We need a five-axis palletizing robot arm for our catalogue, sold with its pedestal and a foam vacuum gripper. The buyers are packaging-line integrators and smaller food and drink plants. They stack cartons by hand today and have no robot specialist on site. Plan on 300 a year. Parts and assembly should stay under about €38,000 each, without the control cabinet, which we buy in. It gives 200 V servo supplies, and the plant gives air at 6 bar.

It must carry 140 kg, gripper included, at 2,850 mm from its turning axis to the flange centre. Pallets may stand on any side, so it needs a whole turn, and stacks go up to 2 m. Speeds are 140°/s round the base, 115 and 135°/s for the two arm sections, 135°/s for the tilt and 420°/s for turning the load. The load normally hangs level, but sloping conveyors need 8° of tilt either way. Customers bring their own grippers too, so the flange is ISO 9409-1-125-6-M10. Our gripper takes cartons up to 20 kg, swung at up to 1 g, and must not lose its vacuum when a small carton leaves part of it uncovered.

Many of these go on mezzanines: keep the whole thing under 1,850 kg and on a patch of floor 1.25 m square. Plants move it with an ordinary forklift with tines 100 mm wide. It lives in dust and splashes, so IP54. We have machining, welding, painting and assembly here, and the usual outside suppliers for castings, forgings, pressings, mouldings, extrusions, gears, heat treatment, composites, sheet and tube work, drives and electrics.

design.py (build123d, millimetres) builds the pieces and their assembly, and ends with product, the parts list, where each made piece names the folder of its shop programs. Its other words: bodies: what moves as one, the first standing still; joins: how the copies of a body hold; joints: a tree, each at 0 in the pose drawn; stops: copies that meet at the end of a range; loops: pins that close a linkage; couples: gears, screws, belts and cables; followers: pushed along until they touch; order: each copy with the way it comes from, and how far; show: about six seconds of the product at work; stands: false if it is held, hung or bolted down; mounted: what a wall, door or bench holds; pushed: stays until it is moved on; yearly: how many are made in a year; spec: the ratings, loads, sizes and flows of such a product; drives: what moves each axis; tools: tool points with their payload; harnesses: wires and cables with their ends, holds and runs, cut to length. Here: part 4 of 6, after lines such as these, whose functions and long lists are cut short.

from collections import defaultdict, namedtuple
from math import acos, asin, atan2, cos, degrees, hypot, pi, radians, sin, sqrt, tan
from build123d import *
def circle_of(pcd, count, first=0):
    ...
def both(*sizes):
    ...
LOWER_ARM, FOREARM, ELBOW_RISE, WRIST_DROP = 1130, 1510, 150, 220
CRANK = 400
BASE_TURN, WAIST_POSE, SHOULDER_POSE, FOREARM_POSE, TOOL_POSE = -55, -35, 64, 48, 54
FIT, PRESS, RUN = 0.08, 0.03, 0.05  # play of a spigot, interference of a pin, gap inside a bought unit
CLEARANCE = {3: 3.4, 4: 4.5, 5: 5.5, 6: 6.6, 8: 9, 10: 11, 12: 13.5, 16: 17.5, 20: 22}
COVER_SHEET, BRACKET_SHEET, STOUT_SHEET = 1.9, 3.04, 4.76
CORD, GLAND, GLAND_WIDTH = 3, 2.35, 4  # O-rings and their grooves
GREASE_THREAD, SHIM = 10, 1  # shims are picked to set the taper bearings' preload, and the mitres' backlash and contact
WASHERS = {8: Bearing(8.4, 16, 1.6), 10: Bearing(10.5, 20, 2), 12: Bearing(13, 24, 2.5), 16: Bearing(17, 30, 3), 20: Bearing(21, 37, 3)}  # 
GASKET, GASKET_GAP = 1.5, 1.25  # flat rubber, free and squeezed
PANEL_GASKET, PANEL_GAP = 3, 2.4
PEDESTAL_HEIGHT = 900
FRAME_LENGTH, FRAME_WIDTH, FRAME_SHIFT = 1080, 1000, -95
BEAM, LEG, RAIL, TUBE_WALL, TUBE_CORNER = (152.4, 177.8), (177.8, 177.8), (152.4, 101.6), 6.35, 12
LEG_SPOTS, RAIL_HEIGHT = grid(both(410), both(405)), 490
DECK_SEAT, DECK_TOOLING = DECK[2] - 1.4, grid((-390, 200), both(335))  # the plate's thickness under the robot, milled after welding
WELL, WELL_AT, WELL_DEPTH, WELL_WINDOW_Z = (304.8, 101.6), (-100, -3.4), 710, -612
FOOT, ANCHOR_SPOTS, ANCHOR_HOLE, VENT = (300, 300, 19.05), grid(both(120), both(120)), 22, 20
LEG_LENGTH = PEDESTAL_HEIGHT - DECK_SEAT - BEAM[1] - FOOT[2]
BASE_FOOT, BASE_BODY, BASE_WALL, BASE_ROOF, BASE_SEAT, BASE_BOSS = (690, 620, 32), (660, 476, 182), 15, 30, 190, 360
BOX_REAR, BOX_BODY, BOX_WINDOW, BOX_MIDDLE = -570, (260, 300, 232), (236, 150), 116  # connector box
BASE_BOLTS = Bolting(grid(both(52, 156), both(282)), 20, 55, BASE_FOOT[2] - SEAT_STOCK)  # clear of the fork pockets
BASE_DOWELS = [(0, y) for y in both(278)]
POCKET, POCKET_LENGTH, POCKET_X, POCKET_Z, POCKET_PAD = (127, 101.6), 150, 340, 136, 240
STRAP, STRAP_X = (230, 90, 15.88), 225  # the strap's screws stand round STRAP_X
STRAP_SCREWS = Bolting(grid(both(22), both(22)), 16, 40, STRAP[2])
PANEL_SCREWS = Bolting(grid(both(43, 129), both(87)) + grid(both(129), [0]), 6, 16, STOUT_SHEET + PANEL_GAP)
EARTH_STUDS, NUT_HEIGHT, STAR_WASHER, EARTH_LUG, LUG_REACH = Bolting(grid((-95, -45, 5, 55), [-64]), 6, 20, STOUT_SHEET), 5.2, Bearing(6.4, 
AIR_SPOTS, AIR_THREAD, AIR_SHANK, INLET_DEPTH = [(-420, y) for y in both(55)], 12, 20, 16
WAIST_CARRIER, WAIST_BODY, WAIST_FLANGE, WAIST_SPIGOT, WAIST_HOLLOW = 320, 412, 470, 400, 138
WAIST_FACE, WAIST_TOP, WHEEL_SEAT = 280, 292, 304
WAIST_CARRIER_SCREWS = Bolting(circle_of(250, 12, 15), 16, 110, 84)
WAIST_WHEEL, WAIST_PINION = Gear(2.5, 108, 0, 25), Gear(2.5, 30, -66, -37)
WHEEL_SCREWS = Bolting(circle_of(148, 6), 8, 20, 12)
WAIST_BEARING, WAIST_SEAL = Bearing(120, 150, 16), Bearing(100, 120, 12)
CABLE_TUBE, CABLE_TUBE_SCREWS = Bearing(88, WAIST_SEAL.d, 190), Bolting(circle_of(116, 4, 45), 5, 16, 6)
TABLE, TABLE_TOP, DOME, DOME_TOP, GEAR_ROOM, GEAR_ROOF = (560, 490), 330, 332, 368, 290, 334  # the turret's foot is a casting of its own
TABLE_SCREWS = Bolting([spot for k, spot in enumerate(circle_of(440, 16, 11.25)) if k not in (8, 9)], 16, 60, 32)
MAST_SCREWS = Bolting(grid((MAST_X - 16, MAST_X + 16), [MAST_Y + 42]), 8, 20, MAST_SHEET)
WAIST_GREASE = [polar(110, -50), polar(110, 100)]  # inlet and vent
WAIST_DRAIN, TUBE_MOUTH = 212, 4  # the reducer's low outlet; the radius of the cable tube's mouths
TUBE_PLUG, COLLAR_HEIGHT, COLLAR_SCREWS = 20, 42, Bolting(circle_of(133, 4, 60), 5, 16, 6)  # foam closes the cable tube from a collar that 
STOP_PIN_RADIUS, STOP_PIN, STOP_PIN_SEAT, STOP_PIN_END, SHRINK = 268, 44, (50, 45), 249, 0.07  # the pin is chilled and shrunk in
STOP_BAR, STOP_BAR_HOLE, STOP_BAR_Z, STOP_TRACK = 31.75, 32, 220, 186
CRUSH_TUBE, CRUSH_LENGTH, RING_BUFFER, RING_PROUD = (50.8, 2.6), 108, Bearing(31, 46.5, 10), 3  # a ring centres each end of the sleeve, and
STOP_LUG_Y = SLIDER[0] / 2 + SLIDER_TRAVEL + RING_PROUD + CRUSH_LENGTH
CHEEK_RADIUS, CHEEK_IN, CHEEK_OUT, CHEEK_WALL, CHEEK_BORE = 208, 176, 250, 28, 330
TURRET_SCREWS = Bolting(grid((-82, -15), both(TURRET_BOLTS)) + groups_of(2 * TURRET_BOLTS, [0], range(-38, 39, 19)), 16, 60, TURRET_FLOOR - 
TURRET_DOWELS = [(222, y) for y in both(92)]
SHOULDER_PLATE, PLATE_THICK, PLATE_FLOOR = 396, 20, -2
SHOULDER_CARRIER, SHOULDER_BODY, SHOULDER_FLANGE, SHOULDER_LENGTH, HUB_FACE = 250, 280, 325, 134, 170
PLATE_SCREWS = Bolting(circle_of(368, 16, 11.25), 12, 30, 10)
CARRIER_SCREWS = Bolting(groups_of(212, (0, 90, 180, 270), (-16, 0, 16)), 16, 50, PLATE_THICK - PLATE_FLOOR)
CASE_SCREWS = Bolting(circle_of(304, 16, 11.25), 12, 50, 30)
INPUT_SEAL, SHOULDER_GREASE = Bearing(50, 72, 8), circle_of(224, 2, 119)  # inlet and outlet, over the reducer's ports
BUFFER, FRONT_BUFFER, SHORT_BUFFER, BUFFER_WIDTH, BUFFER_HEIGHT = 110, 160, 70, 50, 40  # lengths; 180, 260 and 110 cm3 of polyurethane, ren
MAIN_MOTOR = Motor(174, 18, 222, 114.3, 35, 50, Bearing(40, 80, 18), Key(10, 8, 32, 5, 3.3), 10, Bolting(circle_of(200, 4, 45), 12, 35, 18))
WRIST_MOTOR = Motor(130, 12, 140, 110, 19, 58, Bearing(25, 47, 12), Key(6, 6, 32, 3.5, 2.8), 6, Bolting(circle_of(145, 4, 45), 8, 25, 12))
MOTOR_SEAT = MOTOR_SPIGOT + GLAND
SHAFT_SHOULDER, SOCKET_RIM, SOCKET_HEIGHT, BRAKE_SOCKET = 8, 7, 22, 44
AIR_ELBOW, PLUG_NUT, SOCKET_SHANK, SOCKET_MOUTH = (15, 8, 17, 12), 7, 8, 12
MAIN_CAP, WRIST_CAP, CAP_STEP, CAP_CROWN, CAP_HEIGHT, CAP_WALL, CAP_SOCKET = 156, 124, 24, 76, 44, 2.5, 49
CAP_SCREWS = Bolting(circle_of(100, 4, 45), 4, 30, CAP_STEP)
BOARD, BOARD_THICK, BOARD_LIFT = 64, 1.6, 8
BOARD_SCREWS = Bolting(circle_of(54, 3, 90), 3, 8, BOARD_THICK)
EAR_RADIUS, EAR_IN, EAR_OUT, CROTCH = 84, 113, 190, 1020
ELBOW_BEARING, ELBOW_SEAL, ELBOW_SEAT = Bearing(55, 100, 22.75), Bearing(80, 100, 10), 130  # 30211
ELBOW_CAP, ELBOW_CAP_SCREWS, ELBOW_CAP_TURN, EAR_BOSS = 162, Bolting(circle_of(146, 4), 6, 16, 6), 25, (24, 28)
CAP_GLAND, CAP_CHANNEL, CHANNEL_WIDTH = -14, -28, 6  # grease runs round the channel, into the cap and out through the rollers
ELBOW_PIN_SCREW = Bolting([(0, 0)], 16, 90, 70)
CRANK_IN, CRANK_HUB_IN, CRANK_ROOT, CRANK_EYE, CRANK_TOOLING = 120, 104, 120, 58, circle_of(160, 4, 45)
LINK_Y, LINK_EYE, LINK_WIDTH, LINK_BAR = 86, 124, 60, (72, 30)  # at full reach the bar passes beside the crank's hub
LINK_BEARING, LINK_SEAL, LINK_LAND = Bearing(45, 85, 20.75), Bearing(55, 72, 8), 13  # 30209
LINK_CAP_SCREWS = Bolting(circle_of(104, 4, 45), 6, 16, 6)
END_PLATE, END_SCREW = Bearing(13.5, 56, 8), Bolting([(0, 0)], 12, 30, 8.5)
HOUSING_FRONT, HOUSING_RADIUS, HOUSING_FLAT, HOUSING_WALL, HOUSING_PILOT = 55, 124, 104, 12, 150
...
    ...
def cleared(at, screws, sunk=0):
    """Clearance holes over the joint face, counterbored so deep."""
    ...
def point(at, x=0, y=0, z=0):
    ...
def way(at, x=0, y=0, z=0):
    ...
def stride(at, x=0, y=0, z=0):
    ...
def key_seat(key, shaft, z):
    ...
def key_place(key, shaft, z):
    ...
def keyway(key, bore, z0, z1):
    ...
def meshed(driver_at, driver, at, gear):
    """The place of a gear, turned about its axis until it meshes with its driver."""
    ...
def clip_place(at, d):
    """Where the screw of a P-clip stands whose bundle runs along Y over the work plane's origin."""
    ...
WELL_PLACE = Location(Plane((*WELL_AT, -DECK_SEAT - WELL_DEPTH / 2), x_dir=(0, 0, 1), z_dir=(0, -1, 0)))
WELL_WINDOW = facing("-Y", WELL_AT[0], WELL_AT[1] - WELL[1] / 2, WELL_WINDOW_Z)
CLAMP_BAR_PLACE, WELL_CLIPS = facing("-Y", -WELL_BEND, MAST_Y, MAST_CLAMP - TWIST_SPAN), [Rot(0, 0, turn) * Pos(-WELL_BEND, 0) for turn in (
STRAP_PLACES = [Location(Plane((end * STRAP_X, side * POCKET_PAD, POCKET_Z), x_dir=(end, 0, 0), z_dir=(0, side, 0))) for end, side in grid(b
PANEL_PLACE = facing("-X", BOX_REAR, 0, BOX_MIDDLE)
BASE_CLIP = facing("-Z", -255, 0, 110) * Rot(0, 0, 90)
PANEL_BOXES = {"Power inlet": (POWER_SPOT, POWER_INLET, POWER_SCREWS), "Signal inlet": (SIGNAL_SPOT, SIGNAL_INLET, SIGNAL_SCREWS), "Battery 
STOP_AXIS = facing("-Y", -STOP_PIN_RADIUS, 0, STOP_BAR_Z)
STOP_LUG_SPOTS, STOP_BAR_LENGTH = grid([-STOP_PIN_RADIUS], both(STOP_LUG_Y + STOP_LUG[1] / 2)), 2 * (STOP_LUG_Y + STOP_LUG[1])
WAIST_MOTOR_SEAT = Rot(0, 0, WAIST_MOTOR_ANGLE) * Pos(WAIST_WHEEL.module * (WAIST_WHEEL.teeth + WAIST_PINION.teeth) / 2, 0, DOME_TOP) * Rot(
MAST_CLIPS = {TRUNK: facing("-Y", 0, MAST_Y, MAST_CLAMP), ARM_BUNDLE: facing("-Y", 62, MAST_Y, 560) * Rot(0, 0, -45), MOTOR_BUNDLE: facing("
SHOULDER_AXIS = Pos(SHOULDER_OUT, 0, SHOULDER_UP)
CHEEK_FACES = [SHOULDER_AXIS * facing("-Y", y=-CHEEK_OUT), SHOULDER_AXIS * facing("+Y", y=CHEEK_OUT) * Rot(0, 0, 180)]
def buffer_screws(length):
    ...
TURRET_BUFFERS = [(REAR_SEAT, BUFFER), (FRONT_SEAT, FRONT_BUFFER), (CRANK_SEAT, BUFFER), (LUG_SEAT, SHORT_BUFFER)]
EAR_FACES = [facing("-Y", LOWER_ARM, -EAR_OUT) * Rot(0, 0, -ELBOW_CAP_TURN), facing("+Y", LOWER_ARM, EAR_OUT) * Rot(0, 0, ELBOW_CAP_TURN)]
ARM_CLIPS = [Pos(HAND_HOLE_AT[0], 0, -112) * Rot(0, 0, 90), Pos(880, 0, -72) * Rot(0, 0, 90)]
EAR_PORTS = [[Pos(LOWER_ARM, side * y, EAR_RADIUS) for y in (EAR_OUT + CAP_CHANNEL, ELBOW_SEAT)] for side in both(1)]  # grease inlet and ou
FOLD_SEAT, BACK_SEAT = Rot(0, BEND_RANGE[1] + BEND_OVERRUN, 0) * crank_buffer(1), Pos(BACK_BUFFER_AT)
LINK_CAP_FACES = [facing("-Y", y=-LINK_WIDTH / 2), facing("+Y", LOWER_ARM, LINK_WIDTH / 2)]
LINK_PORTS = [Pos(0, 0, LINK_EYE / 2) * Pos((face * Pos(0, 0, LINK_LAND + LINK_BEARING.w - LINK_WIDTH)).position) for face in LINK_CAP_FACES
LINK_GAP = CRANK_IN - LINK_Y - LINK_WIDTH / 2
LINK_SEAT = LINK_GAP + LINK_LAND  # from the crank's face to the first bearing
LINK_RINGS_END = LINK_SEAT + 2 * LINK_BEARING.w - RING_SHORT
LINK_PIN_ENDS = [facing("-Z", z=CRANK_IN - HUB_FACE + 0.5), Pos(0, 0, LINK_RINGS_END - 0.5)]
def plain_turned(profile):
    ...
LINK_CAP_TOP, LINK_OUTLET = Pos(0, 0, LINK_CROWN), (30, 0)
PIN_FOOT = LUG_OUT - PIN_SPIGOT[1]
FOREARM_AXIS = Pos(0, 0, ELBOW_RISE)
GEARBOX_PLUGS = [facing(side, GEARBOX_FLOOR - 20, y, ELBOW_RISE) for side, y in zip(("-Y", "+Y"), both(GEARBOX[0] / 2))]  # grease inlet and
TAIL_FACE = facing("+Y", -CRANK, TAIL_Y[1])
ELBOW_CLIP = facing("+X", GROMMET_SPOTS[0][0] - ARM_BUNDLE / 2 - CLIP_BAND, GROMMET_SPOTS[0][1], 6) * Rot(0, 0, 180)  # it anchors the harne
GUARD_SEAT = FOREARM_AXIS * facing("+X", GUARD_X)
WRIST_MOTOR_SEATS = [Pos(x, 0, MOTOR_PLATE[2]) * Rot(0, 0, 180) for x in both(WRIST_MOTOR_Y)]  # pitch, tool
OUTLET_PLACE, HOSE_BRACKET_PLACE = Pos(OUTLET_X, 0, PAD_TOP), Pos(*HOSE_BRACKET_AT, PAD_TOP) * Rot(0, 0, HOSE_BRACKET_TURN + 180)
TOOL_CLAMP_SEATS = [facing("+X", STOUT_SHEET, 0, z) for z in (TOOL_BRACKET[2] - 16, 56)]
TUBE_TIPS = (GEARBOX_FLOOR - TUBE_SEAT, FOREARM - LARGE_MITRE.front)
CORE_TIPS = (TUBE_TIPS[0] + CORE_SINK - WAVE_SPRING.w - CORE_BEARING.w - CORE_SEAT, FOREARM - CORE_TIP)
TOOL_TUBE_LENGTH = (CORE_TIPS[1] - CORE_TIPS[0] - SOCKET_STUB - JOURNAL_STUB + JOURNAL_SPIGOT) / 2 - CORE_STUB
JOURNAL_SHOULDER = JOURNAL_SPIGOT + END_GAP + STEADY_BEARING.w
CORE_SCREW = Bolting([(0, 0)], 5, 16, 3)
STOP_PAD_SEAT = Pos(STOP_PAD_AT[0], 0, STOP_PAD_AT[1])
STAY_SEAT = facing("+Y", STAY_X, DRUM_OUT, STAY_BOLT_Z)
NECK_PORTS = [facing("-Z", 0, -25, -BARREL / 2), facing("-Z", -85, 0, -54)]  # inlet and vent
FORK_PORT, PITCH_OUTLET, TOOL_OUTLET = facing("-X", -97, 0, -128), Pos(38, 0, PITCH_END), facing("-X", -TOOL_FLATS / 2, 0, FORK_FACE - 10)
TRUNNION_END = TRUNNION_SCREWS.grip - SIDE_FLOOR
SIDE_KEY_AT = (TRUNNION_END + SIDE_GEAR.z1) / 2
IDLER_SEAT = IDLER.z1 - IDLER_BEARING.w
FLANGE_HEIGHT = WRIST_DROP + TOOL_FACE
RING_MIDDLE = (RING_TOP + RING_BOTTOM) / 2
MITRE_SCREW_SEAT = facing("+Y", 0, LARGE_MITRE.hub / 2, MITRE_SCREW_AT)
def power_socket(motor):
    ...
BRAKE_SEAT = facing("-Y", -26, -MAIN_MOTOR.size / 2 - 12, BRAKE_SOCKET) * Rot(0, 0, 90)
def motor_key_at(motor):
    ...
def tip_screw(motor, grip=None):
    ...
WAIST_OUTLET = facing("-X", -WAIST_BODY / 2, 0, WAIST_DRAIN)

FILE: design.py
def waist_carrier():
    with BuildPart() as carrier:
        turned(stepped(BASE_SEAT, [(WAIST_CARRIER - FIT, 220), (360, 266), (WAIST_CARRIER, WAIST_TOP)], [(WAIST_HOLLOW, 262 - RUN), (WAIST_HOLLOW + 14, 282 + RUN), (WAIST_HOLLOW, WAIST_TOP)]))
        cleared(Pos(0, 0, BASE_SEAT), WAIST_CARRIER_SCREWS, sunk=WAIST_TOP - BASE_SEAT - WAIST_CARRIER_SCREWS.grip)
        turned(stepped(WAIST_DRAIN - 4, [(WAIST_CARRIER, WAIST_DRAIN + 4)], [(WAIST_CARRIER - 16, WAIST_DRAIN + 4)], edge=0), mode=CUT)  # the grease's way down to the outlet
        drilled(Pos(0, 0, WAIST_TOP), circle_of(WAIST_CARRIER - 18, 3), 8, WAIST_TOP - WAIST_DRAIN)
    return carrier.part


def waist_centre_gear():
    with BuildPart() as gear:
        turned(stepped(240, [(WAIST_HOLLOW - 2 * RUN, 262), (WAIST_HOLLOW + 13, 282), (WAIST_HOLLOW - 2 * RUN, WHEEL_SEAT - 10), (170, WHEEL_SEAT), (WAIST_BEARING.d, GEAR_ROOF + WAIST_BEARING.w - 1)],
                       [(CABLE_TUBE.od + 6, GEAR_ROOF + WAIST_BEARING.w - 1)]))
        tapped(Pos(0, 0, WHEEL_SEAT), WHEEL_SCREWS, through=10)
    return gear.part


CASE_FACE = Pos(0, 0, HUB_FACE - CHEEK_OUT)
INPUT_LENGTH = 120


def shoulder_case():
    z = CASE_FACE.position.Z
    with BuildPart() as case:
        turned(stepped(-SHOULDER_LENGTH, [(SHOULDER_BODY - FIT, z), (SHOULDER_FLANGE, z + CASE_SCREWS.grip), (SHOULDER_BODY, -10)],
                       [(0, 5 - SHOULDER_LENGTH), (SHOULDER_CARRIER + 2 * RUN, -100 - RUN), (264 + 2 * RUN, -40 + RUN), (SHOULDER_CARRIER + 2 * RUN, -10)]))
        turned(stepped(4 - SHOULDER_LENGTH, [(29, PLATE_THICK - INPUT_LENGTH - 1)], [(19, PLATE_THICK - INPUT_LENGTH - 1)]))  # the grease sleeve round the input's screw
        cleared(CASE_FACE, CASE_SCREWS)
    return case.part


def shoulder_carrier():
    with BuildPart() as carrier:
        turned(stepped(7 - SHOULDER_LENGTH, [(SHOULDER_CARRIER, -100), (264, -40), (SHOULDER_CARRIER - FIT, PLATE_FLOOR)], [(31, -48), (62, PLATE_FLOOR)]))
        tapped(Pos(0, 0, PLATE_FLOOR), CARRIER_SCREWS)
        drilled(Pos(0, 0, PLATE_FLOOR), SHOULDER_GREASE, 8, SHOULDER_LENGTH)
    return carrier.part


def shoulder_input():
    end = -MAIN_MOTOR.shaft_length - 1
    with BuildPart() as gear:
        turned(stepped(-INPUT_LENGTH, [(30, end - 10), (INPUT_SEAL.d, -SHAFT_SHOULDER)], [(CLEARANCE[MAIN_MOTOR.tip_screw], end), (MAIN_MOTOR.shaft, -SHAFT_SHOULDER)]))
        keyway(MAIN_MOTOR.key, MAIN_MOTOR.shaft, end, -SHAFT_SHOULDER)
    return gear.part


def pitch_case():
    with BuildPart() as case:
        turned(stepped(DRUM_FACE + 2, [(PITCH_BODY - FIT, DRUM_OUT), (PITCH_FLANGE, PITCH_END)],
                       [(PITCH_CARRIER + 2 * RUN, 68 - RUN), (152 + 2 * RUN, 90 + RUN), (PITCH_CARRIER + 2 * RUN, 101), (0, PITCH_END)]))
        cleared(Pos(0, 0, DRUM_OUT), PITCH_CASE_SCREWS)
        tapped(Pos(0, 0, PITCH_END), DRUM_COVER_SCREWS)
        grease_hole(PITCH_OUTLET, 16)
    return case.part


def pitch_carrier():
    with BuildPart() as carrier:
        turned(stepped(DRUM_SEAT, [(PITCH_CARRIER - FIT, 68), (152, 90), (PITCH_CARRIER, 100)],
                       [(62, LARGE_MITRE.mount + 2), (46 + 2 * RUN, 80 - RUN), (54, 92 + RUN), (46, 100)]))
        tapped(facing("-Z", z=DRUM_SEAT), DRUM_SCREWS)
        drilled(facing("-Z", z=DRUM_SEAT), [(x, -y) for x, y in DRUM_DOWELS], 10, 11)
        drilled(facing("-Z", z=DRUM_SEAT), circle_of(76, 3), 6, PITCH_END - DRUM_SEAT)  # the grease's way
    return carrier.part


def pitch_input():
    with BuildPart() as shaft:
        turned(stepped(LARGE_MITRE.front, [(LARGE_MITRE.bore, LARGE_MITRE.mount), (46, 80), (53, 92), (45, 100)]))
        key_seat(TUBE_KEY, LARGE_MITRE.bore, LARGE_MITRE.front + TUBE_KEY_AT)
    return shaft.part


def tool_case():
    under = FORK_FACE - TOOL_CASE_SCREWS.grip
    with BuildPart() as case:
        turned(stepped(TOOL_FACE + 2, [(TOOL_BODY, under), (TOOL_FLANGE, FORK_FACE), (TOOL_SPIGOT - FIT, FORK_FACE + 8)],
                       [(ISO_FLANGE + 2 * RUN, -190 - RUN), (170 + 2 * RUN, -168 + RUN), (ISO_FLANGE + 2 * RUN, -158), (24 + 2 * RUN, FORK_FACE), (SMALL_MITRE.hub + 4, FORK_FACE + 8)]))
        pad(oblong(TOOL_FLATS, TOOL_FLATS), TOOL_FACE, 0, mode=Mode.INTERSECT)
        cleared(facing("-Z", z=FORK_FACE), TOOL_CASE_SCREWS)
        drilled(Pos(0, 0, FORK_FACE + 8), circle_of(46, 3), 6, 17)  # the grease's way
        grease_hole(TOOL_OUTLET, 22)
        witness_mark(facing("-X", -TOOL_BODY / 2, 0, TOOL_FACE + 7))
    return case.part


def tool_carrier():
    with BuildPart() as carrier:
        turned(stepped(TOOL_FACE, [(ISO_FLANGE, -190), (170, -168), (ISO_FLANGE, -159)], [(FLANGE_PILOT, TOOL_FACE + 4), (0, -186), (29, -159)]))
        tapped(facing("-Z", z=TOOL_FACE), FLANGE_SCREWS)
        drilled(facing("-Z", z=TOOL_FACE), FLANGE_DOWELS, 6, 11)
    return carrier.part


def tool_input():
    with BuildPart() as shaft:
        turned(stepped(CORE_TIP, [(SMALL_MITRE.bore, SMALL_MITRE.mount), (24, 158 - LAY_DROP + RUN), (28, 182 - LAY_DROP)]))
        key_seat(CORE_KEY, SMALL_MITRE.bore, CORE_TIP + CORE_KEY_AT)
        tapped(facing("-Z", z=CORE_TIP), CORE_SCREW)
    return shaft.part


# ================================================================ Bought parts of the gripper
RING_SEATS = [Rot(0, 0, angle) * facing("+X", UNION_RING / 2, 0, RING_MIDDLE) for angle in (VALVE_ANGLE, SWITCH_ANGLE)]
RING_STAY_SEAT = facing("+Y", STAY_X, DRUM_OUT, RING_MIDDLE)
TOOL_BRACKET_PLACE = Pos(18, TOOL_BRACKET_Y, RING_TOP) * Rot(0, 0, -90)


def union_rotor():
    with BuildPart() as rotor:
        turned(stepped(-UNION_LENGTH, [(ISO_FLANGE - 10, RING_BOTTOM - 4), (ISO_FLANGE - 14, RING_MIDDLE - 6), (ISO_FLANGE - 8, RING_MIDDLE - 2), (ISO_FLANGE - 14, 0), (ISO_RECESS - FIT, 5)],
                       [(VACUUM_BORE, RING_MIDDLE + 12), (0, 5)]))
        drilled(facing("-X", -ISO_FLANGE / 2, 0, RING_MIDDLE), [(0, PORT_RISE)], VACUUM_PORT, ISO_FLANGE / 2)
        cleared(facing("-Z"), ISO_SCREWS, sunk=UNION_LENGTH - ISO_SCREWS.grip)
        drilled(ORIGIN, ISO_DOWELS, 10, 11)
        turned(stepped(0, [(UNION_SEAL + 2 * GLAND_WIDTH, GLAND)], [(UNION_SEAL, GLAND)], edge=0), Pos(0, 0, -UNION_LENGTH), CUT)
        tapped(facing("-Z", z=-UNION_LENGTH), PAD_SCREWS)
    return rotor.part


def union_ring():
    with BuildPart() as body:
        pad(disc(UNION_RING - 4), RING_BOTTOM, RING_TOP)
        for seat in RING_SEATS:
            pad(oblong(46, RING_TOP - RING_BOTTOM), -20, 0, seat)
        pad(oblong(92, RING_TOP - RING_BOTTOM, x=-STAY_X), -22, 0, RING_STAY_SEAT)
        turned(stepped(RING_BOTTOM, [(ISO_FLANGE - 14 + 2 * RUN, RING_MIDDLE - 6 - RUN), (ISO_FLANGE - 7, RING_MIDDLE - 2 + RUN), (ISO_FLANGE - 14 + 2 * RUN, RING_TOP)], edge=0), mode=CUT)
        pad(disc(ISO_FLANGE), *both(VACUUM_PORT / 2), Pos(0, 0, RING_MIDDLE + PORT_RISE), mode=CUT)
        for seat in RING_SEATS:  # the ejector draws through one port, and the switch senses at the other
            drilled(seat, [(0, PORT_RISE)], VACUUM_PORT - 1, 22)
            tapped(seat, RING_SCREWS)
        tapped(RING_STAY_SEAT, STAY_SCREWS)
        tapped(TOOL_BRACKET_PLACE, TOOL_BRACKET_SCREWS)
    return body.part


def ring_block(size, shift):
    with BuildPart() as block:
        pad(oblong(*size[:2], 4, y=shift), 0, size[2], edge=2)
        cleared(ORIGIN, RING_SCREWS, sunk=size[2] - RING_SCREWS.grip)
    return block.part


def make_ejector():
    """Its nozzle blows across the suction port, and out at the far side."""
    # It sucks while its valves are unpowered, and a flap shuts the suction port when the air fails; the valves' insides aren't drawn
    with BuildPart() as ejector:
        add(ring_block(VALVE, 18))
        for z in (VALVE[2] - 11, VALVE[2] - 27):
            pad(oblong(*SOLENOID[:2], 2), 0, SOLENOID[2], facing("+Y", 0, 18 + VALVE[1] / 2, z), edge=1)
        drilled(facing("+X", VALVE[0] / 2), [NOZZLE], VACUUM_PORT - 2, VALVE[0])
        drilled(facing("-Z", y=PORT_RISE), [(0, 0)], VACUUM_PORT, NOZZLE[1] + 5)
        drilled(facing("-Y", 0, PORT_RISE, NOZZLE[1]), [(0, 0)], VACUUM_PORT - 1, NOZZLE[0])
    return ejector.part


def make_vacuum_switch():
    face = Pos(0, 0, SWITCH_BOX[2])
    with BuildPart() as switch:
        add(ring_block(SWITCH_BOX, -11))
        pad(oblong(*SWITCH_DISPLAY), -1, 0, face, mode=CUT)
        pad(hull(*[(*spot, 3.5) for spot in RING_SCREWS.spots]), -2, 0, face, mode=CUT)
    return switch.part


def make_filter():
    return plain_turned(stepped(-8, [(AIR_THREAD, 0), (22, 5), (FILTER[0] - 4, FILTER[1] - 5), FILTER], [(6, 10), (0, FILTER[1])], edge=1))


# ================================================================ The links' places in the pose
GROUND = Rot(0, 0, BASE_TURN)
BASE = GROUND * Pos(0, 0, PEDESTAL_HEIGHT)
TURRET = BASE * Rot(0, 0, WAIST_POSE)
SHOULDER = TURRET * SHOULDER_AXIS
ARM = SHOULDER * Rot(0, SHOULDER_POSE - 90, 0)
ELBOW_BEND = 90 - SHOULDER_POSE + FOREARM_POSE
ELBOW = ARM * Pos(LOWER_ARM, 0) * Rot(0, ELBOW_BEND, 0)
CRANK_PLACE = SHOULDER * Rot(0, FOREARM_POSE, 0)
LINK = CRANK_PLACE * Pos(-CRANK, LINK_Y) * Rot(0, -ELBOW_BEND, 0)
TUBE = ELBOW * FOREARM_AXIS
NECK = TUBE * Pos(FOREARM, 0)
FORK = NECK * Rot(0, -FOREARM_POSE, 0)
RING = FORK * Pos(0, 0, -WRIST_DROP)
TOOL = RING * Rot(0, 0, TOOL_POSE)

# ================================================================ Copies, in the order of assembly
PLACES, BODIES, JOINS = defaultdict(list), defaultdict(list), []


def copy_of(piece, place, body):
    PLACES[piece].append(place)
    BODIES[body].append(name := f"{piece}-{len(PLACES[piece])}")
    return name


def step(names, along, travel=60):
    """These copies come down the z axis of that place."""
    return {"put": list(names), "from": way(along, z=1), "travel": travel}


def put(piece, place, body, along=None, travel=60, **joined):
    name = copy_of(piece, place, body)
    JOINS.extend([name, other, how] for how, others in joined.items() for other in ([others] if isinstance(others, str) else others))
    return step([name], along or place, travel)


def last(piece):
    return f"{piece}-{len(PLACES[piece])}"


def screw_on(screws, at, body):
    names = [copy_of(f"Screw M{screws.d}x{screws.length}", at * Pos(x, y, screws.grip), body) for x, y in screws.spots]
    return step(names, at, screws.length + 2)

def screw_on_washers(screws, at, body):
    seats = [at * Pos(x, y, screws.grip) for x, y in screws.spots]
    return [*[put(f"Washer M{screws.d}", seat, body, travel=10) for seat in seats],
            *[put(f"Screw M{screws.d}x{screws.length}", seat * Pos(0, 0, WASHERS[screws.d].w), body, travel=screws.length + 12) for seat in seats]]


def pin_on(spots, d, length, at, body, host, spigot=False):
    """A dowel, or the joint's spigot, places the piece. A diamond pin sets its angle, and is pressed in with its lands across the line between the two."""
    (x0, y0), *second = [(0, 0), *spots] if spigot else spots
    names = [] if spigot else [copy_of(f"Dowel {d}x{length}", at * Pos(x0, y0, -length / 2), body)]
    names += [copy_of(f"Diamond pin {d}x{length}", at * Pos(x, y, -length / 2) * Rot(0, 0, degrees(atan2(y - y0, x - x0))), body) for x, y in second]
    JOINS.extend([name, host, "press"] for name in names)
    return step(names, at, length)


def group(name, steps, along, travel):
    return [{"group": name, "steps": steps}, step(["@" + name], along, travel)]


def bearing_in(piece, place, housing, shaft, along=None, travel=60):
    """Both rings of a bearing; housing and shaft are (body, the copy that the ring is pressed to)."""
    rings = [copy_of(f"{piece} {which}", place, body) for which, (body, _) in (("outer", housing), ("inner", shaft))]
    JOINS.extend([name, host, "press"] for name, (_, host) in zip(rings, (housing, shaft)) if host)
    return step(rings, along or place, travel)


def clip_on(d, at, body):
    return [put(f"Clip {d}", at, body, travel=10), screw_on(CLIP_SCREW, clip_place(at, d), body)]


def key_name(key):
    return "Key {}x{}x{}".format(*key)


def key_in(key, at, shaft, z, body, reach):
    """The key is brought along its shaft from the end, and let down into its seat."""
    seat = at * key_place(key, shaft, z)
    return {"put": [copy_of(key_name(key), seat, body)], "path": [stride(seat, z=key.in_shaft + 0.2), stride(at, z=-reach)]}


def end_screw(tip, body):
    """Clamps a gear to the shaft whose end lies at that place."""
    return [put("End washer M5", tip * Pos(0, 0, END_GAP), body, travel=10), screw_on(CORE_SCREW, tip, body)]


def mitre_on(mitre, at, body):
    size, key, key_at = ("Large", TUBE_KEY, mitre.front + TUBE_KEY_AT) if mitre is LARGE_MITRE else ("Small", CORE_KEY, CORE_TIP + CORE_KEY_AT)
    steps = [put(f"{size} mitre shim", at * Pos(0, 0, mitre.mount - SHIM), body, at * FLIP, 30), key_in(key, at, mitre.bore, key_at, body, 40), put(f"{size} mitre gear", at, body, at * FLIP, 30)]
    return steps + ([put("Set screw M6", at * MITRE_SCREW_SEAT, body, travel=10)] if mitre is LARGE_MITRE else end_screw(at * facing("-Z", z=CORE_TIP), body))


def buffer_on(seat, length, body):
    return [put({BUFFER: "Buffer", FRONT_BUFFER: "Front buffer", SHORT_BUFFER: "Short buffer"}[length], seat, body, travel=15), screw_on(buffer_screws(length), seat, body)]


def grease_plug(at, body):
    return put("Grease plug M10", at, body, travel=12)


def grease_ports(spots, at):
    return [put(piece, at * Pos(*spot), "turret", travel=20) for piece, spot in zip(("Grease nipple", "Grease plug M10"), spots)]


def motor_seal(motor, at, body):
    """An O-ring lies on the floor of the motor's seat, and its spigot squeezes it."""
    return put(f"O-ring {int(motor.spigot - 2 * CORD)}x{CORD}", at * Pos(0, 0, GLAND / 2 - MOTOR_SEAT), body, travel=20)


def encoder_kind(rotor):
    """The wrist motors stand side by side, so one has a socket of another coding."""
    return "Coded" if rotor == "tool rotor" else "Signal"


def motor_steps(motor, at, body, rotor):
    """A motor with its encoder, cap and key, on the bench."""
    name, back = "Main motor" if motor is MAIN_MOTOR else "Wrist motor", at * Pos(0, 0, motor.length)
    parts = [copy_of(name + part, at, body) for part in ("", " stator", " brake")] + [copy_of(name + " rotor", at * ROTOR_TURNS[rotor], rotor)]
    parts += [copy_of(name + " bearing", at * Pos(0, 0, z), body) for z in (0, motor.length - motor.bearing.w)]
    socket = back * Pos(0, -CAP_SOCKET, CAP_STEP)
    return [{"put": parts}, put("Encoder magnet", back * Pos(0, 0, -1), rotor, glue=parts[3]), put("Encoder board", back * Pos(0, 0, BOARD_LIFT), body), screw_on(BOARD_SCREWS, back * Pos(0, 0, BOARD_LIFT), body),
            put(name.replace("motor", "gasket"), back, body, glue=parts[0]),
            *group(rotor + " cap", [put(name.replace("motor", "cap"), back, body), put(encoder_kind(rotor) + " socket", socket, body), put("Panel nut", socket * Pos(0, 0, -CAP_WALL) * FLIP, body)], at, 60),
            screw_on(CAP_SCREWS, back, body),
            put(key_name(motor.key), at * ROTOR_TURNS[rotor] * key_place(motor.key, motor.shaft, motor_key_at(motor)), rotor, travel=10)]


def pinion_steps(piece, motor, at, rotor):
    tip = at * facing("-Z", z=-motor.shaft_length)
    return [put(piece, at * ROTOR_TURNS[rotor], rotor, tip), put(f"End washer M{motor.tip_screw}", tip * Pos(0, 0, 0.5), rotor), screw_on(tip_screw(motor), tip, rotor)]


def plug_places(rotor):
    """The power, encoder and brake plugs, each turned toward its cable."""
    at, motor = MOTORS[rotor], WRIST_MOTOR if rotor in WRIST_ROTORS else MAIN_MOTOR
    power, encoder = {"waist rotor": (90, 0), "pitch rotor": (0, -150), "tool rotor": (0, -30)}.get(rotor, (0, -90))
    return at * power_socket(motor) * Rot(0, 0, power), at * Pos(0, -CAP_SOCKET, motor.length + CAP_STEP + SOCKET_MOUTH) * Rot(0, 0, encoder), at * BRAKE_SEAT


def plug_in(rotor):
    pieces, body = (["Wrist plug", encoder_kind(rotor) + " plug"], "forearm") if rotor in WRIST_ROTORS else (["Power plug", "Signal plug", "Brake plug"], "turret")
    return [put(piece, place, body, travel=12) for piece, place in zip(pieces, plug_places(rotor))]


def link_end(at, body, host):
    """A pivot of the rear link; at: on the face of the crank or of the tail, looking toward the link."""
    cap = at * Pos(0, 0, LINK_GAP + LINK_WIDTH)
    housing, shaft = ("rear link", "Rear link-1"), (body, host)
    return [bearing_in("Link bearing", at * Pos(0, 0, LINK_SEAT), housing, shaft), bearing_in("Link bearing", at * Pos(0, 0, LINK_SEAT + 2 * LINK_BEARING.w) * FLIP, housing, shaft, at),
            put("End plate", at * Pos(0, 0, LINK_RINGS_END), body), screw_on(END_SCREW, at * LINK_PIN_ENDS[1], body),
            put("Link shim", at * Pos(0, 0, LINK_SEAT + 2 * LINK_BEARING.w), "rear link"), put("Link cap", cap, "rear link"), screw_on(LINK_CAP_SCREWS, cap, "rear link"),
            put("Grease plug M6", cap * LINK_CAP_TOP * Pos(*LINK_OUTLET), "rear link", travel=10)]


def cartridge(at, body):
    """A cross shaft with its gears in a trunnion."""
    steps = [put("Trunnion", at, "fork"), put("Cross shaft", spun := CROSS_PLACES[body], body, travel=100)]
    housing, shaft = ("fork", None), (body, last("Cross shaft"))
    steps += [bearing_in("Cross bearing", at * Pos(0, 0, SMALL_MITRE.mount), housing, shaft, at * FLIP), bearing_in("Cross bearing", at * Pos(0, 0, TRUNNION_END - CROSS_BEARING.w), housing, shaft),
              *mitre_on(SMALL_MITRE, spun, body), put(key_name(SIDE_KEY), spun * key_place(SIDE_KEY, CROSS_BEARING.d, SIDE_KEY_AT), body, travel=8),
              put("Side gear", spun, body), put("Circlip 20", spun * Pos(0, 0, SIDE_GEAR.z1), body, snap=last("Cross shaft"))]
    return [*group(body, steps, at, 110), screw_on(TRUNNION_SCREWS, at * Pos(0, 0, -SIDE_FLOOR), "fork")]


# The gears' places, each turned into mesh with the one before it
GEARBOX_FACE = TUBE * facing("-X", GEARBOX_REAR)
MOTORS = {"waist rotor": TURRET * WAIST_MOTOR_SEAT, "shoulder rotor": TURRET * CHEEK_FACES[0] * Pos(0, 0, PLATE_THICK), "elbow rotor": TURRET * CHEEK_FACES[1] * Pos(0, 0, PLATE_THICK),
          "pitch rotor": GEARBOX_FACE * WRIST_MOTOR_SEATS[0], "tool rotor": GEARBOX_FACE * WRIST_MOTOR_SEATS[1]}
WRIST_ROTORS = ("pitch rotor", "tool rotor")
SHAFT_FRONT, SIDE = NECK * facing("-X"), FORK * facing("-Y")
TUBE_REAR, CORE_REAR = TUBE * facing("+X", TUBE_TIPS[0]), TUBE * facing("+X", CORE_TIPS[0])
PITCH_INPUT = meshed(SHAFT_FRONT, LARGE_MITRE, NECK * facing("+Y"), LARGE_MITRE)
CROSS_PLACES = {"cross shaft": meshed(SHAFT_FRONT, SMALL_MITRE, SIDE, SMALL_MITRE)}
IDLER_PLACE = meshed(CROSS_PLACES["cross shaft"], SIDE_GEAR, SIDE * Pos(0, -LAY_DROP / 2), IDLER)
CROSS_PLACES["lay shaft"] = meshed(IDLER_PLACE, IDLER, SIDE * Pos(0, -LAY_DROP), SIDE_GEAR)
TOOL_INPUT = meshed(CROSS_PLACES["lay shaft"], SMALL_MITRE, FORK * facing("-Z", z=-LAY_DROP), SMALL_MITRE)
ROTOR_TURNS = defaultdict(Location, {rotor: MOTORS[rotor].inverse() * meshed(wheel_at, wheel, MOTORS[rotor], pinion) for rotor, wheel_at, wheel, pinion in (
    ("waist rotor", TURRET, WAIST_WHEEL, WAIST_PINION), ("pitch rotor", TUBE_REAR, PITCH_WHEEL, PITCH_PINION), ("tool rotor", CORE_REAR, TOOL_WHEEL, TOOL_PINION))})


def pedestal_steps():
    """MAG fillet welds throughout."""
    frame, beams = GROUND * Pos(FRAME_SHIFT, 0), PEDESTAL_HEIGHT - DECK_SEAT - BEAM[1] / 2
    steps = [put("Foot plate", frame * Pos(x, y), "base") for x, y in LEG_SPOTS]
    steps += [put("Leg", frame * Pos(x, y, FOOT[2] + LEG_LENGTH / 2) * Rot(0, 90, 0), "base", frame, weld=f"Foot plate-{k}") for k, (x, y) in enumerate(LEG_SPOTS, 1)]
    steps += [put("Rail", frame * Pos(0, LEG_SPOTS[k - 1][1], RAIL_HEIGHT), "base", travel=400, weld=[f"Leg-{k}", f"Leg-{k + 2}"]) for k in (1, 2)]
    steps += [put("Side beam", frame * Rot(0, 0, turn) * Pos(0, (BEAM[0] - FRAME_WIDTH) / 2, beams), "base", weld=[f"Leg-{k}", f"Leg-{k + 2}"]) for k, turn in ((1, 0), (2, 180))]
    steps += [put("Cross beam", frame * Rot(0, 0, turn) * Pos(0, (BEAM[0] - FRAME_LENGTH) / 2, beams), "base", travel=220,
                  weld=[f"Leg-{k}", f"Leg-{k + 1}", "Side beam-1", "Side beam-2"]) for k, turn in ((1, -90), (3, 90))]
    under, beam_names = BASE * facing("-Z", *WELL_AT, -DECK_SEAT - WELL_DEPTH), ["Side beam-1", "Side beam-2", "Cross beam-1", "Cross beam-2"]
    deck = [put("Deck plate", BASE * Pos(0, 0, -DECK_SEAT), "base", weld=beam_names), put("Cable well", BASE * WELL_PLACE, "base", under, weld="Deck plate-1"),
            put("Clamp bar", BASE * CLAMP_BAR_PLACE, "base", under, 200, weld="Cable well-1"), put("Well floor", under, "base", weld="Cable well-1")]
    return steps + group("deck", deck, BASE, WELL_DEPTH + 20)


def base_steps():
    steps = [*[s for place in WELL_CLIPS for s in clip_on(TRUNK, BASE * CLAMP_BAR_PLACE * place, "base")], pin_on(BASE_DOWELS, 12, 30, BASE, "base", "Deck plate-1"),
             *group("base", [put("Base", BASE, "base"), *clip_on(TRUNK, BASE * BASE_CLIP, "base")], BASE, 60), *screw_on_washers(BASE_BOLTS, BASE, "base")]
    for k, place in enumerate(BASE * place for place in STRAP_PLACES):
        tube = place * Pos(POCKET_X - STRAP_X, 0, STRAP[2] + POCKET[0] / 2) * Rot(90, 0, 0)
        steps += [*group(f"fork pocket {k + 1}", [put("Pocket strap", place, "base"), put("Fork pocket", tube, "base", place, weld=last("Pocket strap"))], place, 40), screw_on(STRAP_SCREWS, place, "base")]
    bar = BASE * STOP_AXIS
    steps.append(put("Stop slider", bar * Rot(0, 90, 0), "stop slider", BASE))
    for k, end in enumerate((bar * FLIP, bar), 1):
        mouth = end * Pos(0, 0, STOP_LUG_Y - CRUSH_LENGTH)
        rings = (mouth * facing("-Z", z=RING_BUFFER.w - RING_PROUD), mouth * Pos(0, 0, CRUSH_LENGTH - RING_BUFFER.w))
        steps += group(f"crush sleeve {k}", [put("Crush sleeve", mouth, "base"), *[put("Ring buffer", at, "base", press=[f"Crush sleeve-{k}", "Stop bar-1"]) for at in rings]], BASE, 80)
    steps += [put("Stop bar", bar, "base", travel=STOP_BAR_LENGTH), *[put("Set screw M6", BASE * Pos(*spot, STOP_BAR_Z + STOP_BAR / 2 + 8), "base") for spot in STOP_LUG_SPOTS]]
    return steps + [put("Air inlet", BASE * Pos(*spot, BOX_BODY[2]), "base") for spot in AIR_SPOTS]


EARTH_STACK = [("Star washer", STAR_WASHER.w), ("Earth nut", NUT_HEIGHT), ("Earth lug", EARTH_LUG.w), ("Star washer", STAR_WASHER.w), ("Earth nut", NUT_HEIGHT)]


def panel_steps():
    """The plate is wired while it is held off the base. It is left bare round the earth studs, and under its screws, which bond the base."""
    seat, window = BASE * PANEL_PLACE, BASE * WELL_WINDOW
    panel = seat * Pos(0, 0, PANEL_GAP)
    steps = [put("Connector plate", panel, "base"), screw_on(EARTH_STUDS, panel, "base")]
    for spot in EARTH_STUDS.spots:
        steps += [put(piece, panel * facing("-Z", *spot) * Pos(0, 0, sum(h for _, h in EARTH_STACK[:k])) * Rot(0, 0, -90), "base", travel=20) for k, (piece, _) in enumerate(EARTH_STACK)]
    for piece, (spot, _, screws) in PANEL_BOXES.items():
        steps += [put(piece, at := panel * Pos(*spot, STOUT_SHEET), "base", travel=80), screw_on(screws, at, "base")]
    return [put("Panel gasket", seat, "base"), *group("connector plate", steps, panel, 45), screw_on(PANEL_SCREWS, seat, "base"),
            put("Panel gasket", window, "base"), put("Well cover", window * Pos(0, 0, PANEL_GAP), "base"), screw_on(PANEL_SCREWS, window, "base")]


def waist_steps():
    seat, dome, motor = BASE * Pos(0, 0, BASE_SEAT), TURRET * Pos(0, 0, DOME_TOP), MOTORS["waist rotor"]
    return [put("Cable tube", seat, "base"), screw_on(CABLE_TUBE_SCREWS, seat, "base"),
            step([copy_of("Waist reducer carrier", BASE, "base"), copy_of("Waist reducer case", TURRET, "turret"), copy_of("Waist centre gear", TURRET, "centre gear")], BASE, 220),
            screw_on(WAIST_CARRIER_SCREWS, seat, "base"), grease_plug(TURRET * WAIST_OUTLET, "turret"),
            put("Waist wheel", TURRET * Pos(0, 0, WHEEL_SEAT), "centre gear", travel=100), screw_on(WHEEL_SCREWS, TURRET * Pos(0, 0, WHEEL_SEAT), "centre gear"),
            *group("waist table", [put("Waist table", TURRET, "turret"), put("Stop pin", TURRET * Pos(STOP_PIN_RADIUS, 0), "turret", TURRET * FLIP, press="Waist table-1"),
                                   bearing_in("Waist bearing", TURRET * Pos(0, 0, GEAR_ROOF), ("turret", "Waist table-1"), ("centre gear", "Waist centre gear-1"), TURRET * FLIP, 80)], TURRET, 120),
            screw_on(TABLE_SCREWS, TURRET * Pos(0, 0, WAIST_FACE), "turret"),
            put("Waist seal", TURRET * facing("-Z", z=DOME_TOP - 2), "turret", TURRET, press="Waist table-1"),
            put("Plug collar", dome, "turret"), screw_on(COLLAR_SCREWS, dome, "turret"), *grease_ports(WAIST_GREASE, dome),
            pin_on(TURRET_DOWELS, 12, 30, TURRET * Pos(0, 0, TABLE_TOP), "turret", "Waist table-1"),
            put("Turret", TURRET, "turret", travel=100), *screw_on_washers(TURRET_SCREWS, TURRET * Pos(0, 0, TABLE_TOP), "turret"),
            *[s for place, length in TURRET_BUFFERS for s in buffer_on(TURRET * place, length, "turret")],
            *group("mast", [put("Harness mast", TURRET, "turret"), *[s for d, place in MAST_CLIPS.items() for s in clip_on(d, TURRET * place, "turret")]], TURRET, 600),
            screw_on(MAST_SCREWS, dome, "turret"),
            motor_seal(MAIN_MOTOR, motor, "turret"),
            *group("waist motor", motor_steps(MAIN_MOTOR, motor, "turret", "waist rotor") + pinion_steps("Waist pinion", MAIN_MOTOR, motor, "waist rotor"), motor, 100),
            screw_on(MAIN_MOTOR.screws, motor, "turret")]


def shoulder_steps():
    steps = [*group("lower arm", [put("Lower arm", ARM, "lower arm"), *[s for place in ARM_CLIPS for s in clip_on(ARM_BUNDLE, ARM * place, "lower arm")],
                                  *[s for seat in (FOLD_SEAT, BACK_SEAT) for s in buffer_on(ARM * seat, BUFFER, "lower arm")]], TURRET, 450),
             put("Crank", CRANK_PLACE, "crank", TURRET * Rot(0, -30, 0), 450)]
    for face, joint, link in zip(CHEEK_FACES, ("Shoulder", "Elbow"), ("lower arm", "crank")):
        at, rotor = TURRET * face, joint.lower() + " rotor"
        motor, tip = MOTORS[rotor], MOTORS[rotor] * facing("-Z", z=-MAIN_MOTOR.shaft_length)
        steps += [step([copy_of(f"{joint} reducer carrier", at, "turret"), copy_of(f"{joint} reducer case", case := HUBS[link], link)], at, 150), screw_on(CASE_SCREWS, case * CASE_FACE, link),
                  put("Shoulder plate", at, "turret"), screw_on(PLATE_SCREWS, at, "turret"), screw_on(CARRIER_SCREWS, at * Pos(0, 0, PLATE_FLOOR), "turret"),
                  put("Seal 50x72", at * facing("-Z", z=INPUT_SEAL.w), "turret", at, press=last("Shoulder plate")),
                  *grease_ports(SHOULDER_GREASE, motor), motor_seal(MAIN_MOTOR, motor, "turret"),
                  *group(joint.lower() + " motor", [*motor_steps(MAIN_MOTOR, motor, "turret", rotor), put(f"{joint} input gear", motor, rotor, tip),
                                                    screw_on(tip_screw(MAIN_MOTOR, INPUT_LENGTH - MAIN_MOTOR.shaft_length), tip, rotor)], motor, 150),
                  screw_on(MAIN_MOTOR.screws, motor, "turret")]
    return steps


HUBS = {"lower arm": ARM * facing("-Y", y=-CHEEK_OUT), "crank": CRANK_PLACE * facing("+Y", y=CHEEK_OUT)}


def elbow_steps():
    steps = group("elbow housing", [put("Elbow housing", ELBOW, "forearm"), *clip_on(ARM_BUNDLE, ELBOW * ELBOW_CLIP, "forearm")], ARM * facing("+X"), 200)
    for face, (inlet, outlet) in zip(EAR_FACES, EAR_PORTS):
        cap, housing = ARM * face, ("lower arm", "Lower arm-1")
        at = cap * Pos(0, 0, -EAR_OUT)
        steps += [put("Elbow pin", at, "forearm", travel=120), screw_on(ELBOW_PIN_SCREW, at * Pos(0, 0, PIN_FOOT), "forearm"),
                  put("Elbow seal", at * Pos(0, 0, EAR_IN + 2), "lower arm", travel=90, press="Lower arm-1"),
                  bearing_in("Elbow bearing", at * facing("-Z", z=ELBOW_SEAT + ELBOW_BEARING.w), housing, ("forearm", last("Elbow pin")), at, 80),
                  put("Elbow shim", at * Pos(0, 0, ELBOW_SEAT + ELBOW_BEARING.w), "lower arm"),
                  *group("cap of " + last("Elbow pin"), [put("Elbow cap", cap, "lower arm"), put("O-ring 95x3", cap * Pos(0, 0, CAP_GLAND + GLAND_WIDTH / 2), "lower arm", cap * FLIP, 15)], cap, 60),
                  screw_on(ELBOW_CAP_SCREWS, cap, "lower arm"), grease_plug(ARM * outlet, "lower arm"), put("Grease nipple", ARM * inlet, "lower arm", travel=12)]
    ends = [(CRANK_PLACE * facing("-Y", -CRANK, CRANK_IN), "crank", "Crank-1"), (ELBOW * TAIL_FACE, "forearm", "Elbow housing-1")]
    steps.append(put("Rear link", LINK, "rear link", TURRET * Rot(0, -100, 0), 200))
    for (_, body, host), face, inlet in zip(ends, LINK_CAP_FACES, LINK_PORTS):
        at = LINK * face * Pos(0, 0, -LINK_GAP - LINK_WIDTH)
        steps += [put("Link pin", at, body, travel=130, press=host), put("Pin plate", at * LINK_PIN_ENDS[0] * Pos(0, 0, 0.5), body, travel=20), screw_on(END_SCREW, at * LINK_PIN_ENDS[0], body),
                  put("Seal 55x72", at * Pos(0, 0, LINK_GAP + 1), "rear link", travel=70, press="Rear link-1"), *link_end(at, body, last("Link pin")),
                  put("Grease nipple", LINK * inlet, "rear link", travel=12)]
    return steps


def core_end(tip, stub, k):
    """What carries and seals an end of the inner shaft, behind its outer bearing; tip and stub: the ends of the inner and the outer shaft."""
    return [bearing_in("Steady bearing", tip * Pos(0, 0, CORE_BACKING), ("pitch shaft", None), ("tool shaft", f"Tool stub-{k}"), tip * FLIP, 110),
            *[put("Core race", tip * Pos(0, 0, CORE_BACKING - n * CORE_RACE.w), "tool shaft", tip * FLIP, 100, press=f"Tool stub-{k}") for n in (1, 2)],
            put("Seal 20x28", stub * facing("-Z", z=CORE_SEAL_AT), "pitch shaft", press=f"Pitch stub-{k}")]


def shaft_steps():
    """The shafts are welded from tube and turned ends, and their seats are then ground in line. A setting rod places the steady's ring, and retaining compound holds it."""
    front, core = SHAFT_FRONT * Pos(0, 0, LARGE_MITRE.front), SHAFT_FRONT * Pos(0, 0, CORE_TIP)
    socket = CORE_REAR * facing("-Z", z=CORE_STUB + TOOL_TUBE_LENGTH + SOCKET_STUB)
    journal = socket * facing("-Z", z=JOURNAL_SPIGOT)
    steady = journal * Pos(0, 0, JOURNAL_SHOULDER - STEADY_BEARING.w)

    def half(tip, piece, middle):
        return [put("Tool tube", tip * Pos(0, 0, CORE_STUB), "tool shaft"), *[put(name, at, "tool shaft", at * FLIP, weld=last("Tool tube")) for name, at in (("Tool stub", tip), (piece, middle))]]
    inner = [*half(core, "Steady journal", journal), bearing_in("Steady bearing", steady, ("pitch shaft", None), ("tool shaft", "Steady journal-1"), socket),
             *group("rear half", half(CORE_REAR, "Steady socket", socket), socket, 50),
             *[put(f"Dowel {JOINT_PIN}x{SOCKET}", socket * facing("+X", -SOCKET / 2, 0, z), "tool shaft", travel=30, press=["Steady socket-1", "Steady journal-1"]) for z in JOINT_PINS]]
    sleeve = [put("Bearing sleeve", SHAFT_FRONT, "forearm"), put("Seal 45x62", SHAFT_FRONT * facing("-Z", z=TUBE_SEAL_AT), "forearm", press="Bearing sleeve-1"),
              bearing_in("Tube bearing", front * Pos(0, 0, TUBE_SEAT), ("forearm", None), ("pitch shaft", "Pitch stub-1"), front * FLIP),
              put("Circlip 68", front * facing("-Z", z=TUBE_SEAT), "forearm", snap="Bearing sleeve-1")]
    return [put("Pitch tube", TUBE_REAR * Pos(0, 0, TUBE_STUB), "pitch shaft"),
            put("Steady ring", steady * Pos(0, 0, (STEADY_BEARING.w - STEADY_BORE) / 2), "pitch shaft", travel=800, glue="Pitch tube-1"),
            *[put("Pitch stub", at, "pitch shaft", at * FLIP, weld="Pitch tube-1") for at in (front, TUBE_REAR)],
            *[put("Tube race", at * Pos(0, 0, TUBE_SEAT + TUBE_BEARING.w), "pitch shaft", at * FLIP, 70, press=f"Pitch stub-{k}") for k, at in enumerate((front, TUBE_REAR), 1)],
            *group("bearing sleeve", sleeve, front * FLIP, 200), *mitre_on(LARGE_MITRE, SHAFT_FRONT, "pitch shaft"), *group("tool shaft", inner, front * FLIP, 1650), *core_end(core, front, 1),
            bearing_in("Core bearing", core * Pos(0, 0, CORE_SEAT), ("pitch shaft", None), ("tool shaft", "Tool stub-1"), core * FLIP), *mitre_on(SMALL_MITRE, SHAFT_FRONT, "tool shaft"),
            *core_end(CORE_REAR, TUBE_REAR, 2)]

def forearm_steps():
    root, tip, guard = TUBE * facing("+X", HOUSING_FRONT), CORE_REAR * FLIP, ELBOW * GUARD_SEAT
    steps = [*group("shaft guard", [put("Shaft guard", guard, "forearm"), put("Seal 45x62", guard * facing("-Z", z=TUBE_SEAL.w + 1 - GUARD_SPIGOT), "forearm", press="Shaft guard-1")], guard, 140),
             screw_on(GUARD_SCREWS, guard, "forearm"),
             pin_on(ROOT_DOWELS, 10, 20, root, "forearm", "Elbow housing-1"), put("Pilot ring", root, "forearm"), put("Forearm", TUBE, "forearm", root), *screw_on_washers(ROOT_SCREWS, root, "forearm"),
             *group("drive shafts", shaft_steps(), root, 1500), screw_on(SLEEVE_SCREWS, TUBE * facing("+X", FOREARM_END - SLEEVE_THICK), "forearm"),
             bearing_in("Tube bearing", TUBE_REAR * Pos(0, 0, TUBE_SEAT), ("forearm", None), ("pitch shaft", "Pitch stub-2"), tip, 80),
             key_in(TUBE_KEY, TUBE_REAR, TUBE_BEARING.d, TUBE_KEY_AT, "pitch shaft", 400), put("Pitch wheel", TUBE_REAR, "pitch shaft", tip),
             put("Circlip 40", TUBE_REAR * facing("-Z", z=PITCH_WHEEL.z0), "pitch shaft", snap="Pitch stub-2"),
             put("Wave spring", TUBE_REAR * facing("-Z", z=CORE_SINK), "pitch shaft"),
             bearing_in("Core bearing", CORE_REAR * Pos(0, 0, CORE_SEAT), ("pitch shaft", None), ("tool shaft", "Tool stub-2"), tip),
             key_in(CORE_KEY, CORE_REAR, CORE_BEARING.d, CORE_KEY_AT, "tool shaft", 400), put("Tool wheel", CORE_REAR, "tool shaft", tip), *end_screw(tip, "tool shaft"),
             pin_on(MOTOR_PLATE_DOWELS, 6, 20, GEARBOX_FACE, "forearm", "Elbow housing-1"), put("Motor plate", GEARBOX_FACE, "forearm"), screw_on(MOTOR_PLATE_SCREWS, GEARBOX_FACE, "forearm"),
             *[grease_plug(ELBOW * seat, "forearm") for seat in GEARBOX_PLUGS]]
    for joint in ("Pitch", "Tool"):
        motor = MOTORS[rotor := joint.lower() + " rotor"]
        steps += [motor_seal(WRIST_MOTOR, motor, "forearm"),
                  *group(joint.lower() + " motor", motor_steps(WRIST_MOTOR, motor, "forearm", rotor) + pinion_steps(f"{joint} pinion", WRIST_MOTOR, motor, rotor), motor, 80),
                  screw_on(WRIST_MOTOR.screws, motor, "forearm")]
    return steps


def drum_screw_steps():
    """Washers and screws come in sideways between the fork's cheeks, where there is room for a torque wrench and its bit."""
    at, steps = NECK * facing("-Y", y=DRUM_SEAT), []
    for straight, spot in zip(screw_on_washers(DRUM_SCREWS, at, "forearm"), 2 * DRUM_SCREWS.spots):
        x, _, z = point(FORK.inverse() * at, *spot)
        steps.append({"put": straight["put"], "path": [stride(at, z=straight["travel"]), stride(FORK, 3 * x, 0, 3 * z) if z > 0 else stride(FORK, 250 if x > 0 else -250)]})
    return steps


def wrist_steps():
    drum, under, flange, joint = FORK * facing("+Y"), FORK * facing("-Z", z=FORK_FACE), TOOL * facing("-Z", z=FLANGE_HEIGHT), TUBE * facing("+X", FOREARM_END)
    pitch_unit = [copy_of("Pitch reducer carrier", NECK * facing("+Y"), "forearm"), copy_of("Pitch reducer case", drum, "fork"), copy_of("Pitch input shaft", PITCH_INPUT, "pitch input")]
    tool_unit = [copy_of("Tool reducer carrier", TOOL * Pos(0, 0, WRIST_DROP), "tool"), copy_of("Tool reducer case", FORK, "fork"), copy_of("Tool input shaft", TOOL_INPUT, "tool input")]
    neck = [put("Wrist neck", NECK, "forearm"), put("Stop pad", NECK * STOP_PAD_SEAT, "forearm"), screw_on(STOP_PAD_SCREWS, NECK * STOP_PAD_SEAT, "forearm"),
            bearing_in("Support bearing", drum * Pos(0, 0, SUPPORT_SEAT), ("forearm", "Wrist neck-1"), ("fork", None), travel=130),
            put("Circlip 80", drum * Pos(0, 0, SUPPORT_SEAT + SUPPORT_BEARING.w), "forearm", travel=110, snap="Wrist neck-1"),
            put("Seal 55x72", drum * Pos(0, 0, NECK_SIDE + 1), "forearm", SIDE, press="Wrist neck-1"), *[grease_plug(NECK * place, "forearm") for place in NECK_PORTS]]
    steps = [pin_on(NECK_DOWELS, 10, 20, joint, "forearm", "Forearm-1"), *group("neck", neck, joint, 220), *screw_on_washers(NECK_SCREWS, joint, "forearm"),
             put("Wrist fork", FORK, "fork", under, 220), pin_on(DRUM_DOWELS, 10, 20, NECK * facing("+Y", y=DRUM_SEAT), "forearm", "Wrist neck-1", spigot=True),
             *cartridge(SIDE, "cross shaft"), *cartridge(SIDE * Pos(0, -LAY_DROP), "lay shaft"),
             put("Idler pin", IDLER_PLACE, "fork", press="Wrist fork-1"),
             *group("idler", [put("Idler", IDLER_PLACE, "idler"), bearing_in("Idler bearing", IDLER_PLACE * Pos(0, 0, IDLER_SEAT), ("idler", "Idler-1"), ("fork", None))], IDLER_PLACE, 60),
             put("Circlip 12", IDLER_PLACE * Pos(0, 0, IDLER.z1), "fork", snap="Idler pin-1"),
             put("Side cover", SIDE * Pos(0, 0, -SIDE_OUT), "fork"), screw_on(SIDE_SCREWS, SIDE * Pos(0, 0, -SIDE_OUT), "fork"),
             *[put("Grease plug M6", SIDE * Pos(*spot, SIDE_COVER - SIDE_OUT), "fork") for spot in SIDE_PLUGS],
             *group("pitch reducer", [{"put": pitch_unit}, *mitre_on(LARGE_MITRE, PITCH_INPUT, "pitch input")], drum, 100),
             screw_on(PITCH_CASE_SCREWS, drum * Pos(0, 0, DRUM_OUT), "fork"),
             *drum_screw_steps(), grease_plug(drum * PITCH_OUTLET, "fork"),
             put("Drum cover", drum * Pos(0, 0, PITCH_END), "fork"), screw_on(DRUM_COVER_SCREWS, drum * Pos(0, 0, PITCH_END), "fork"),
             *group("tool reducer", [{"put": tool_unit}, *mitre_on(SMALL_MITRE, TOOL_INPUT, "tool input")], under, 60), screw_on(TOOL_CASE_SCREWS, under, "fork"),
             *group("tool flange", [put("Tool flange", TOOL, "tool"), pin_on(FLANGE_DOWELS, 6, 20, flange * FLIP, "tool", "Tool flange-1", spigot=True)], flange, 60), screw_on(FLANGE_SCREWS, flange, "tool")]
    return steps + [grease_plug(FORK * place, "fork") for place in (FORK_PORT, TOOL_OUTLET)]


def clamp_on(at, body):
    return [put("Hose clamp", at, body, travel=20), screw_on(HOSE_CLAMP_SCREWS, at * FLIP, body)]


def gripper_steps():
    down, body, bracket, stay = TOOL * facing("-Z"), TOOL * Pos(0, 0, -UNION_LENGTH), RING * TOOL_BRACKET_PLACE, FORK * STAY_SEAT
    sole = body * facing("-Z", z=-PAD[2])
    union = [{"put": [copy_of("Union rotor", TOOL, "tool"), copy_of("Union ring", RING, "fork")]}, put("Tool bracket", bracket, "fork"), screw_on(TOOL_BRACKET_SCREWS, bracket, "fork")]
    for piece, seat in zip(("Vacuum ejector", "Vacuum switch"), RING_SEATS):
        union += [put(piece, RING * seat, "fork"), screw_on(RING_SCREWS, RING * seat, "fork")]
    return [pin_on(ISO_DOWELS, 10, 20, down, "tool", "Tool flange-1", spigot=True), *group("rotary union", union, down, 160), screw_on(ISO_SCREWS, down, "tool"),
            put("Union stay", stay, "fork", travel=20), screw_on(STAY_SCREWS, stay, "fork"), screw_on(STAY_SCREWS, RING * RING_STAY_SEAT, "fork"),
            *[s for seat in TOOL_CLAMP_SEATS for s in clamp_on(bracket * seat, "fork")],
            put(f"O-ring {UNION_SEAL}x{CORD}", body * Pos(0, 0, GLAND / 2), "tool", down, 10),
            *group("pad", [put("Gripper body", body, "tool"), put("Relief filter", body * Pos(FILTER_X, 0), "tool")], down, 60), screw_on(PAD_SCREWS, body * facing("-Z"), "tool"),
            put("Sole gasket", sole, "tool"), put("Gripper sole", sole * Pos(0, 0, GASKET_GAP), "tool"), screw_on(SOLE_SCREWS, sole, "tool"),
            put("Foam mat", sole * Pos(0, 0, SOLE_SCREWS.grip), "tool", glue="Gripper sole-1")]


OUTLETS = [TUBE * OUTLET_PLACE * facing("+X", BRACKET_SHEET, y, z) for y, z in OUTLET_SPOTS]
OUTLET_PLUGS = [at * Pos(0, 0, SOCKET_MOUTH) * Rot(0, 0, turn) for at, turn in zip(OUTLETS, (70, 85))]
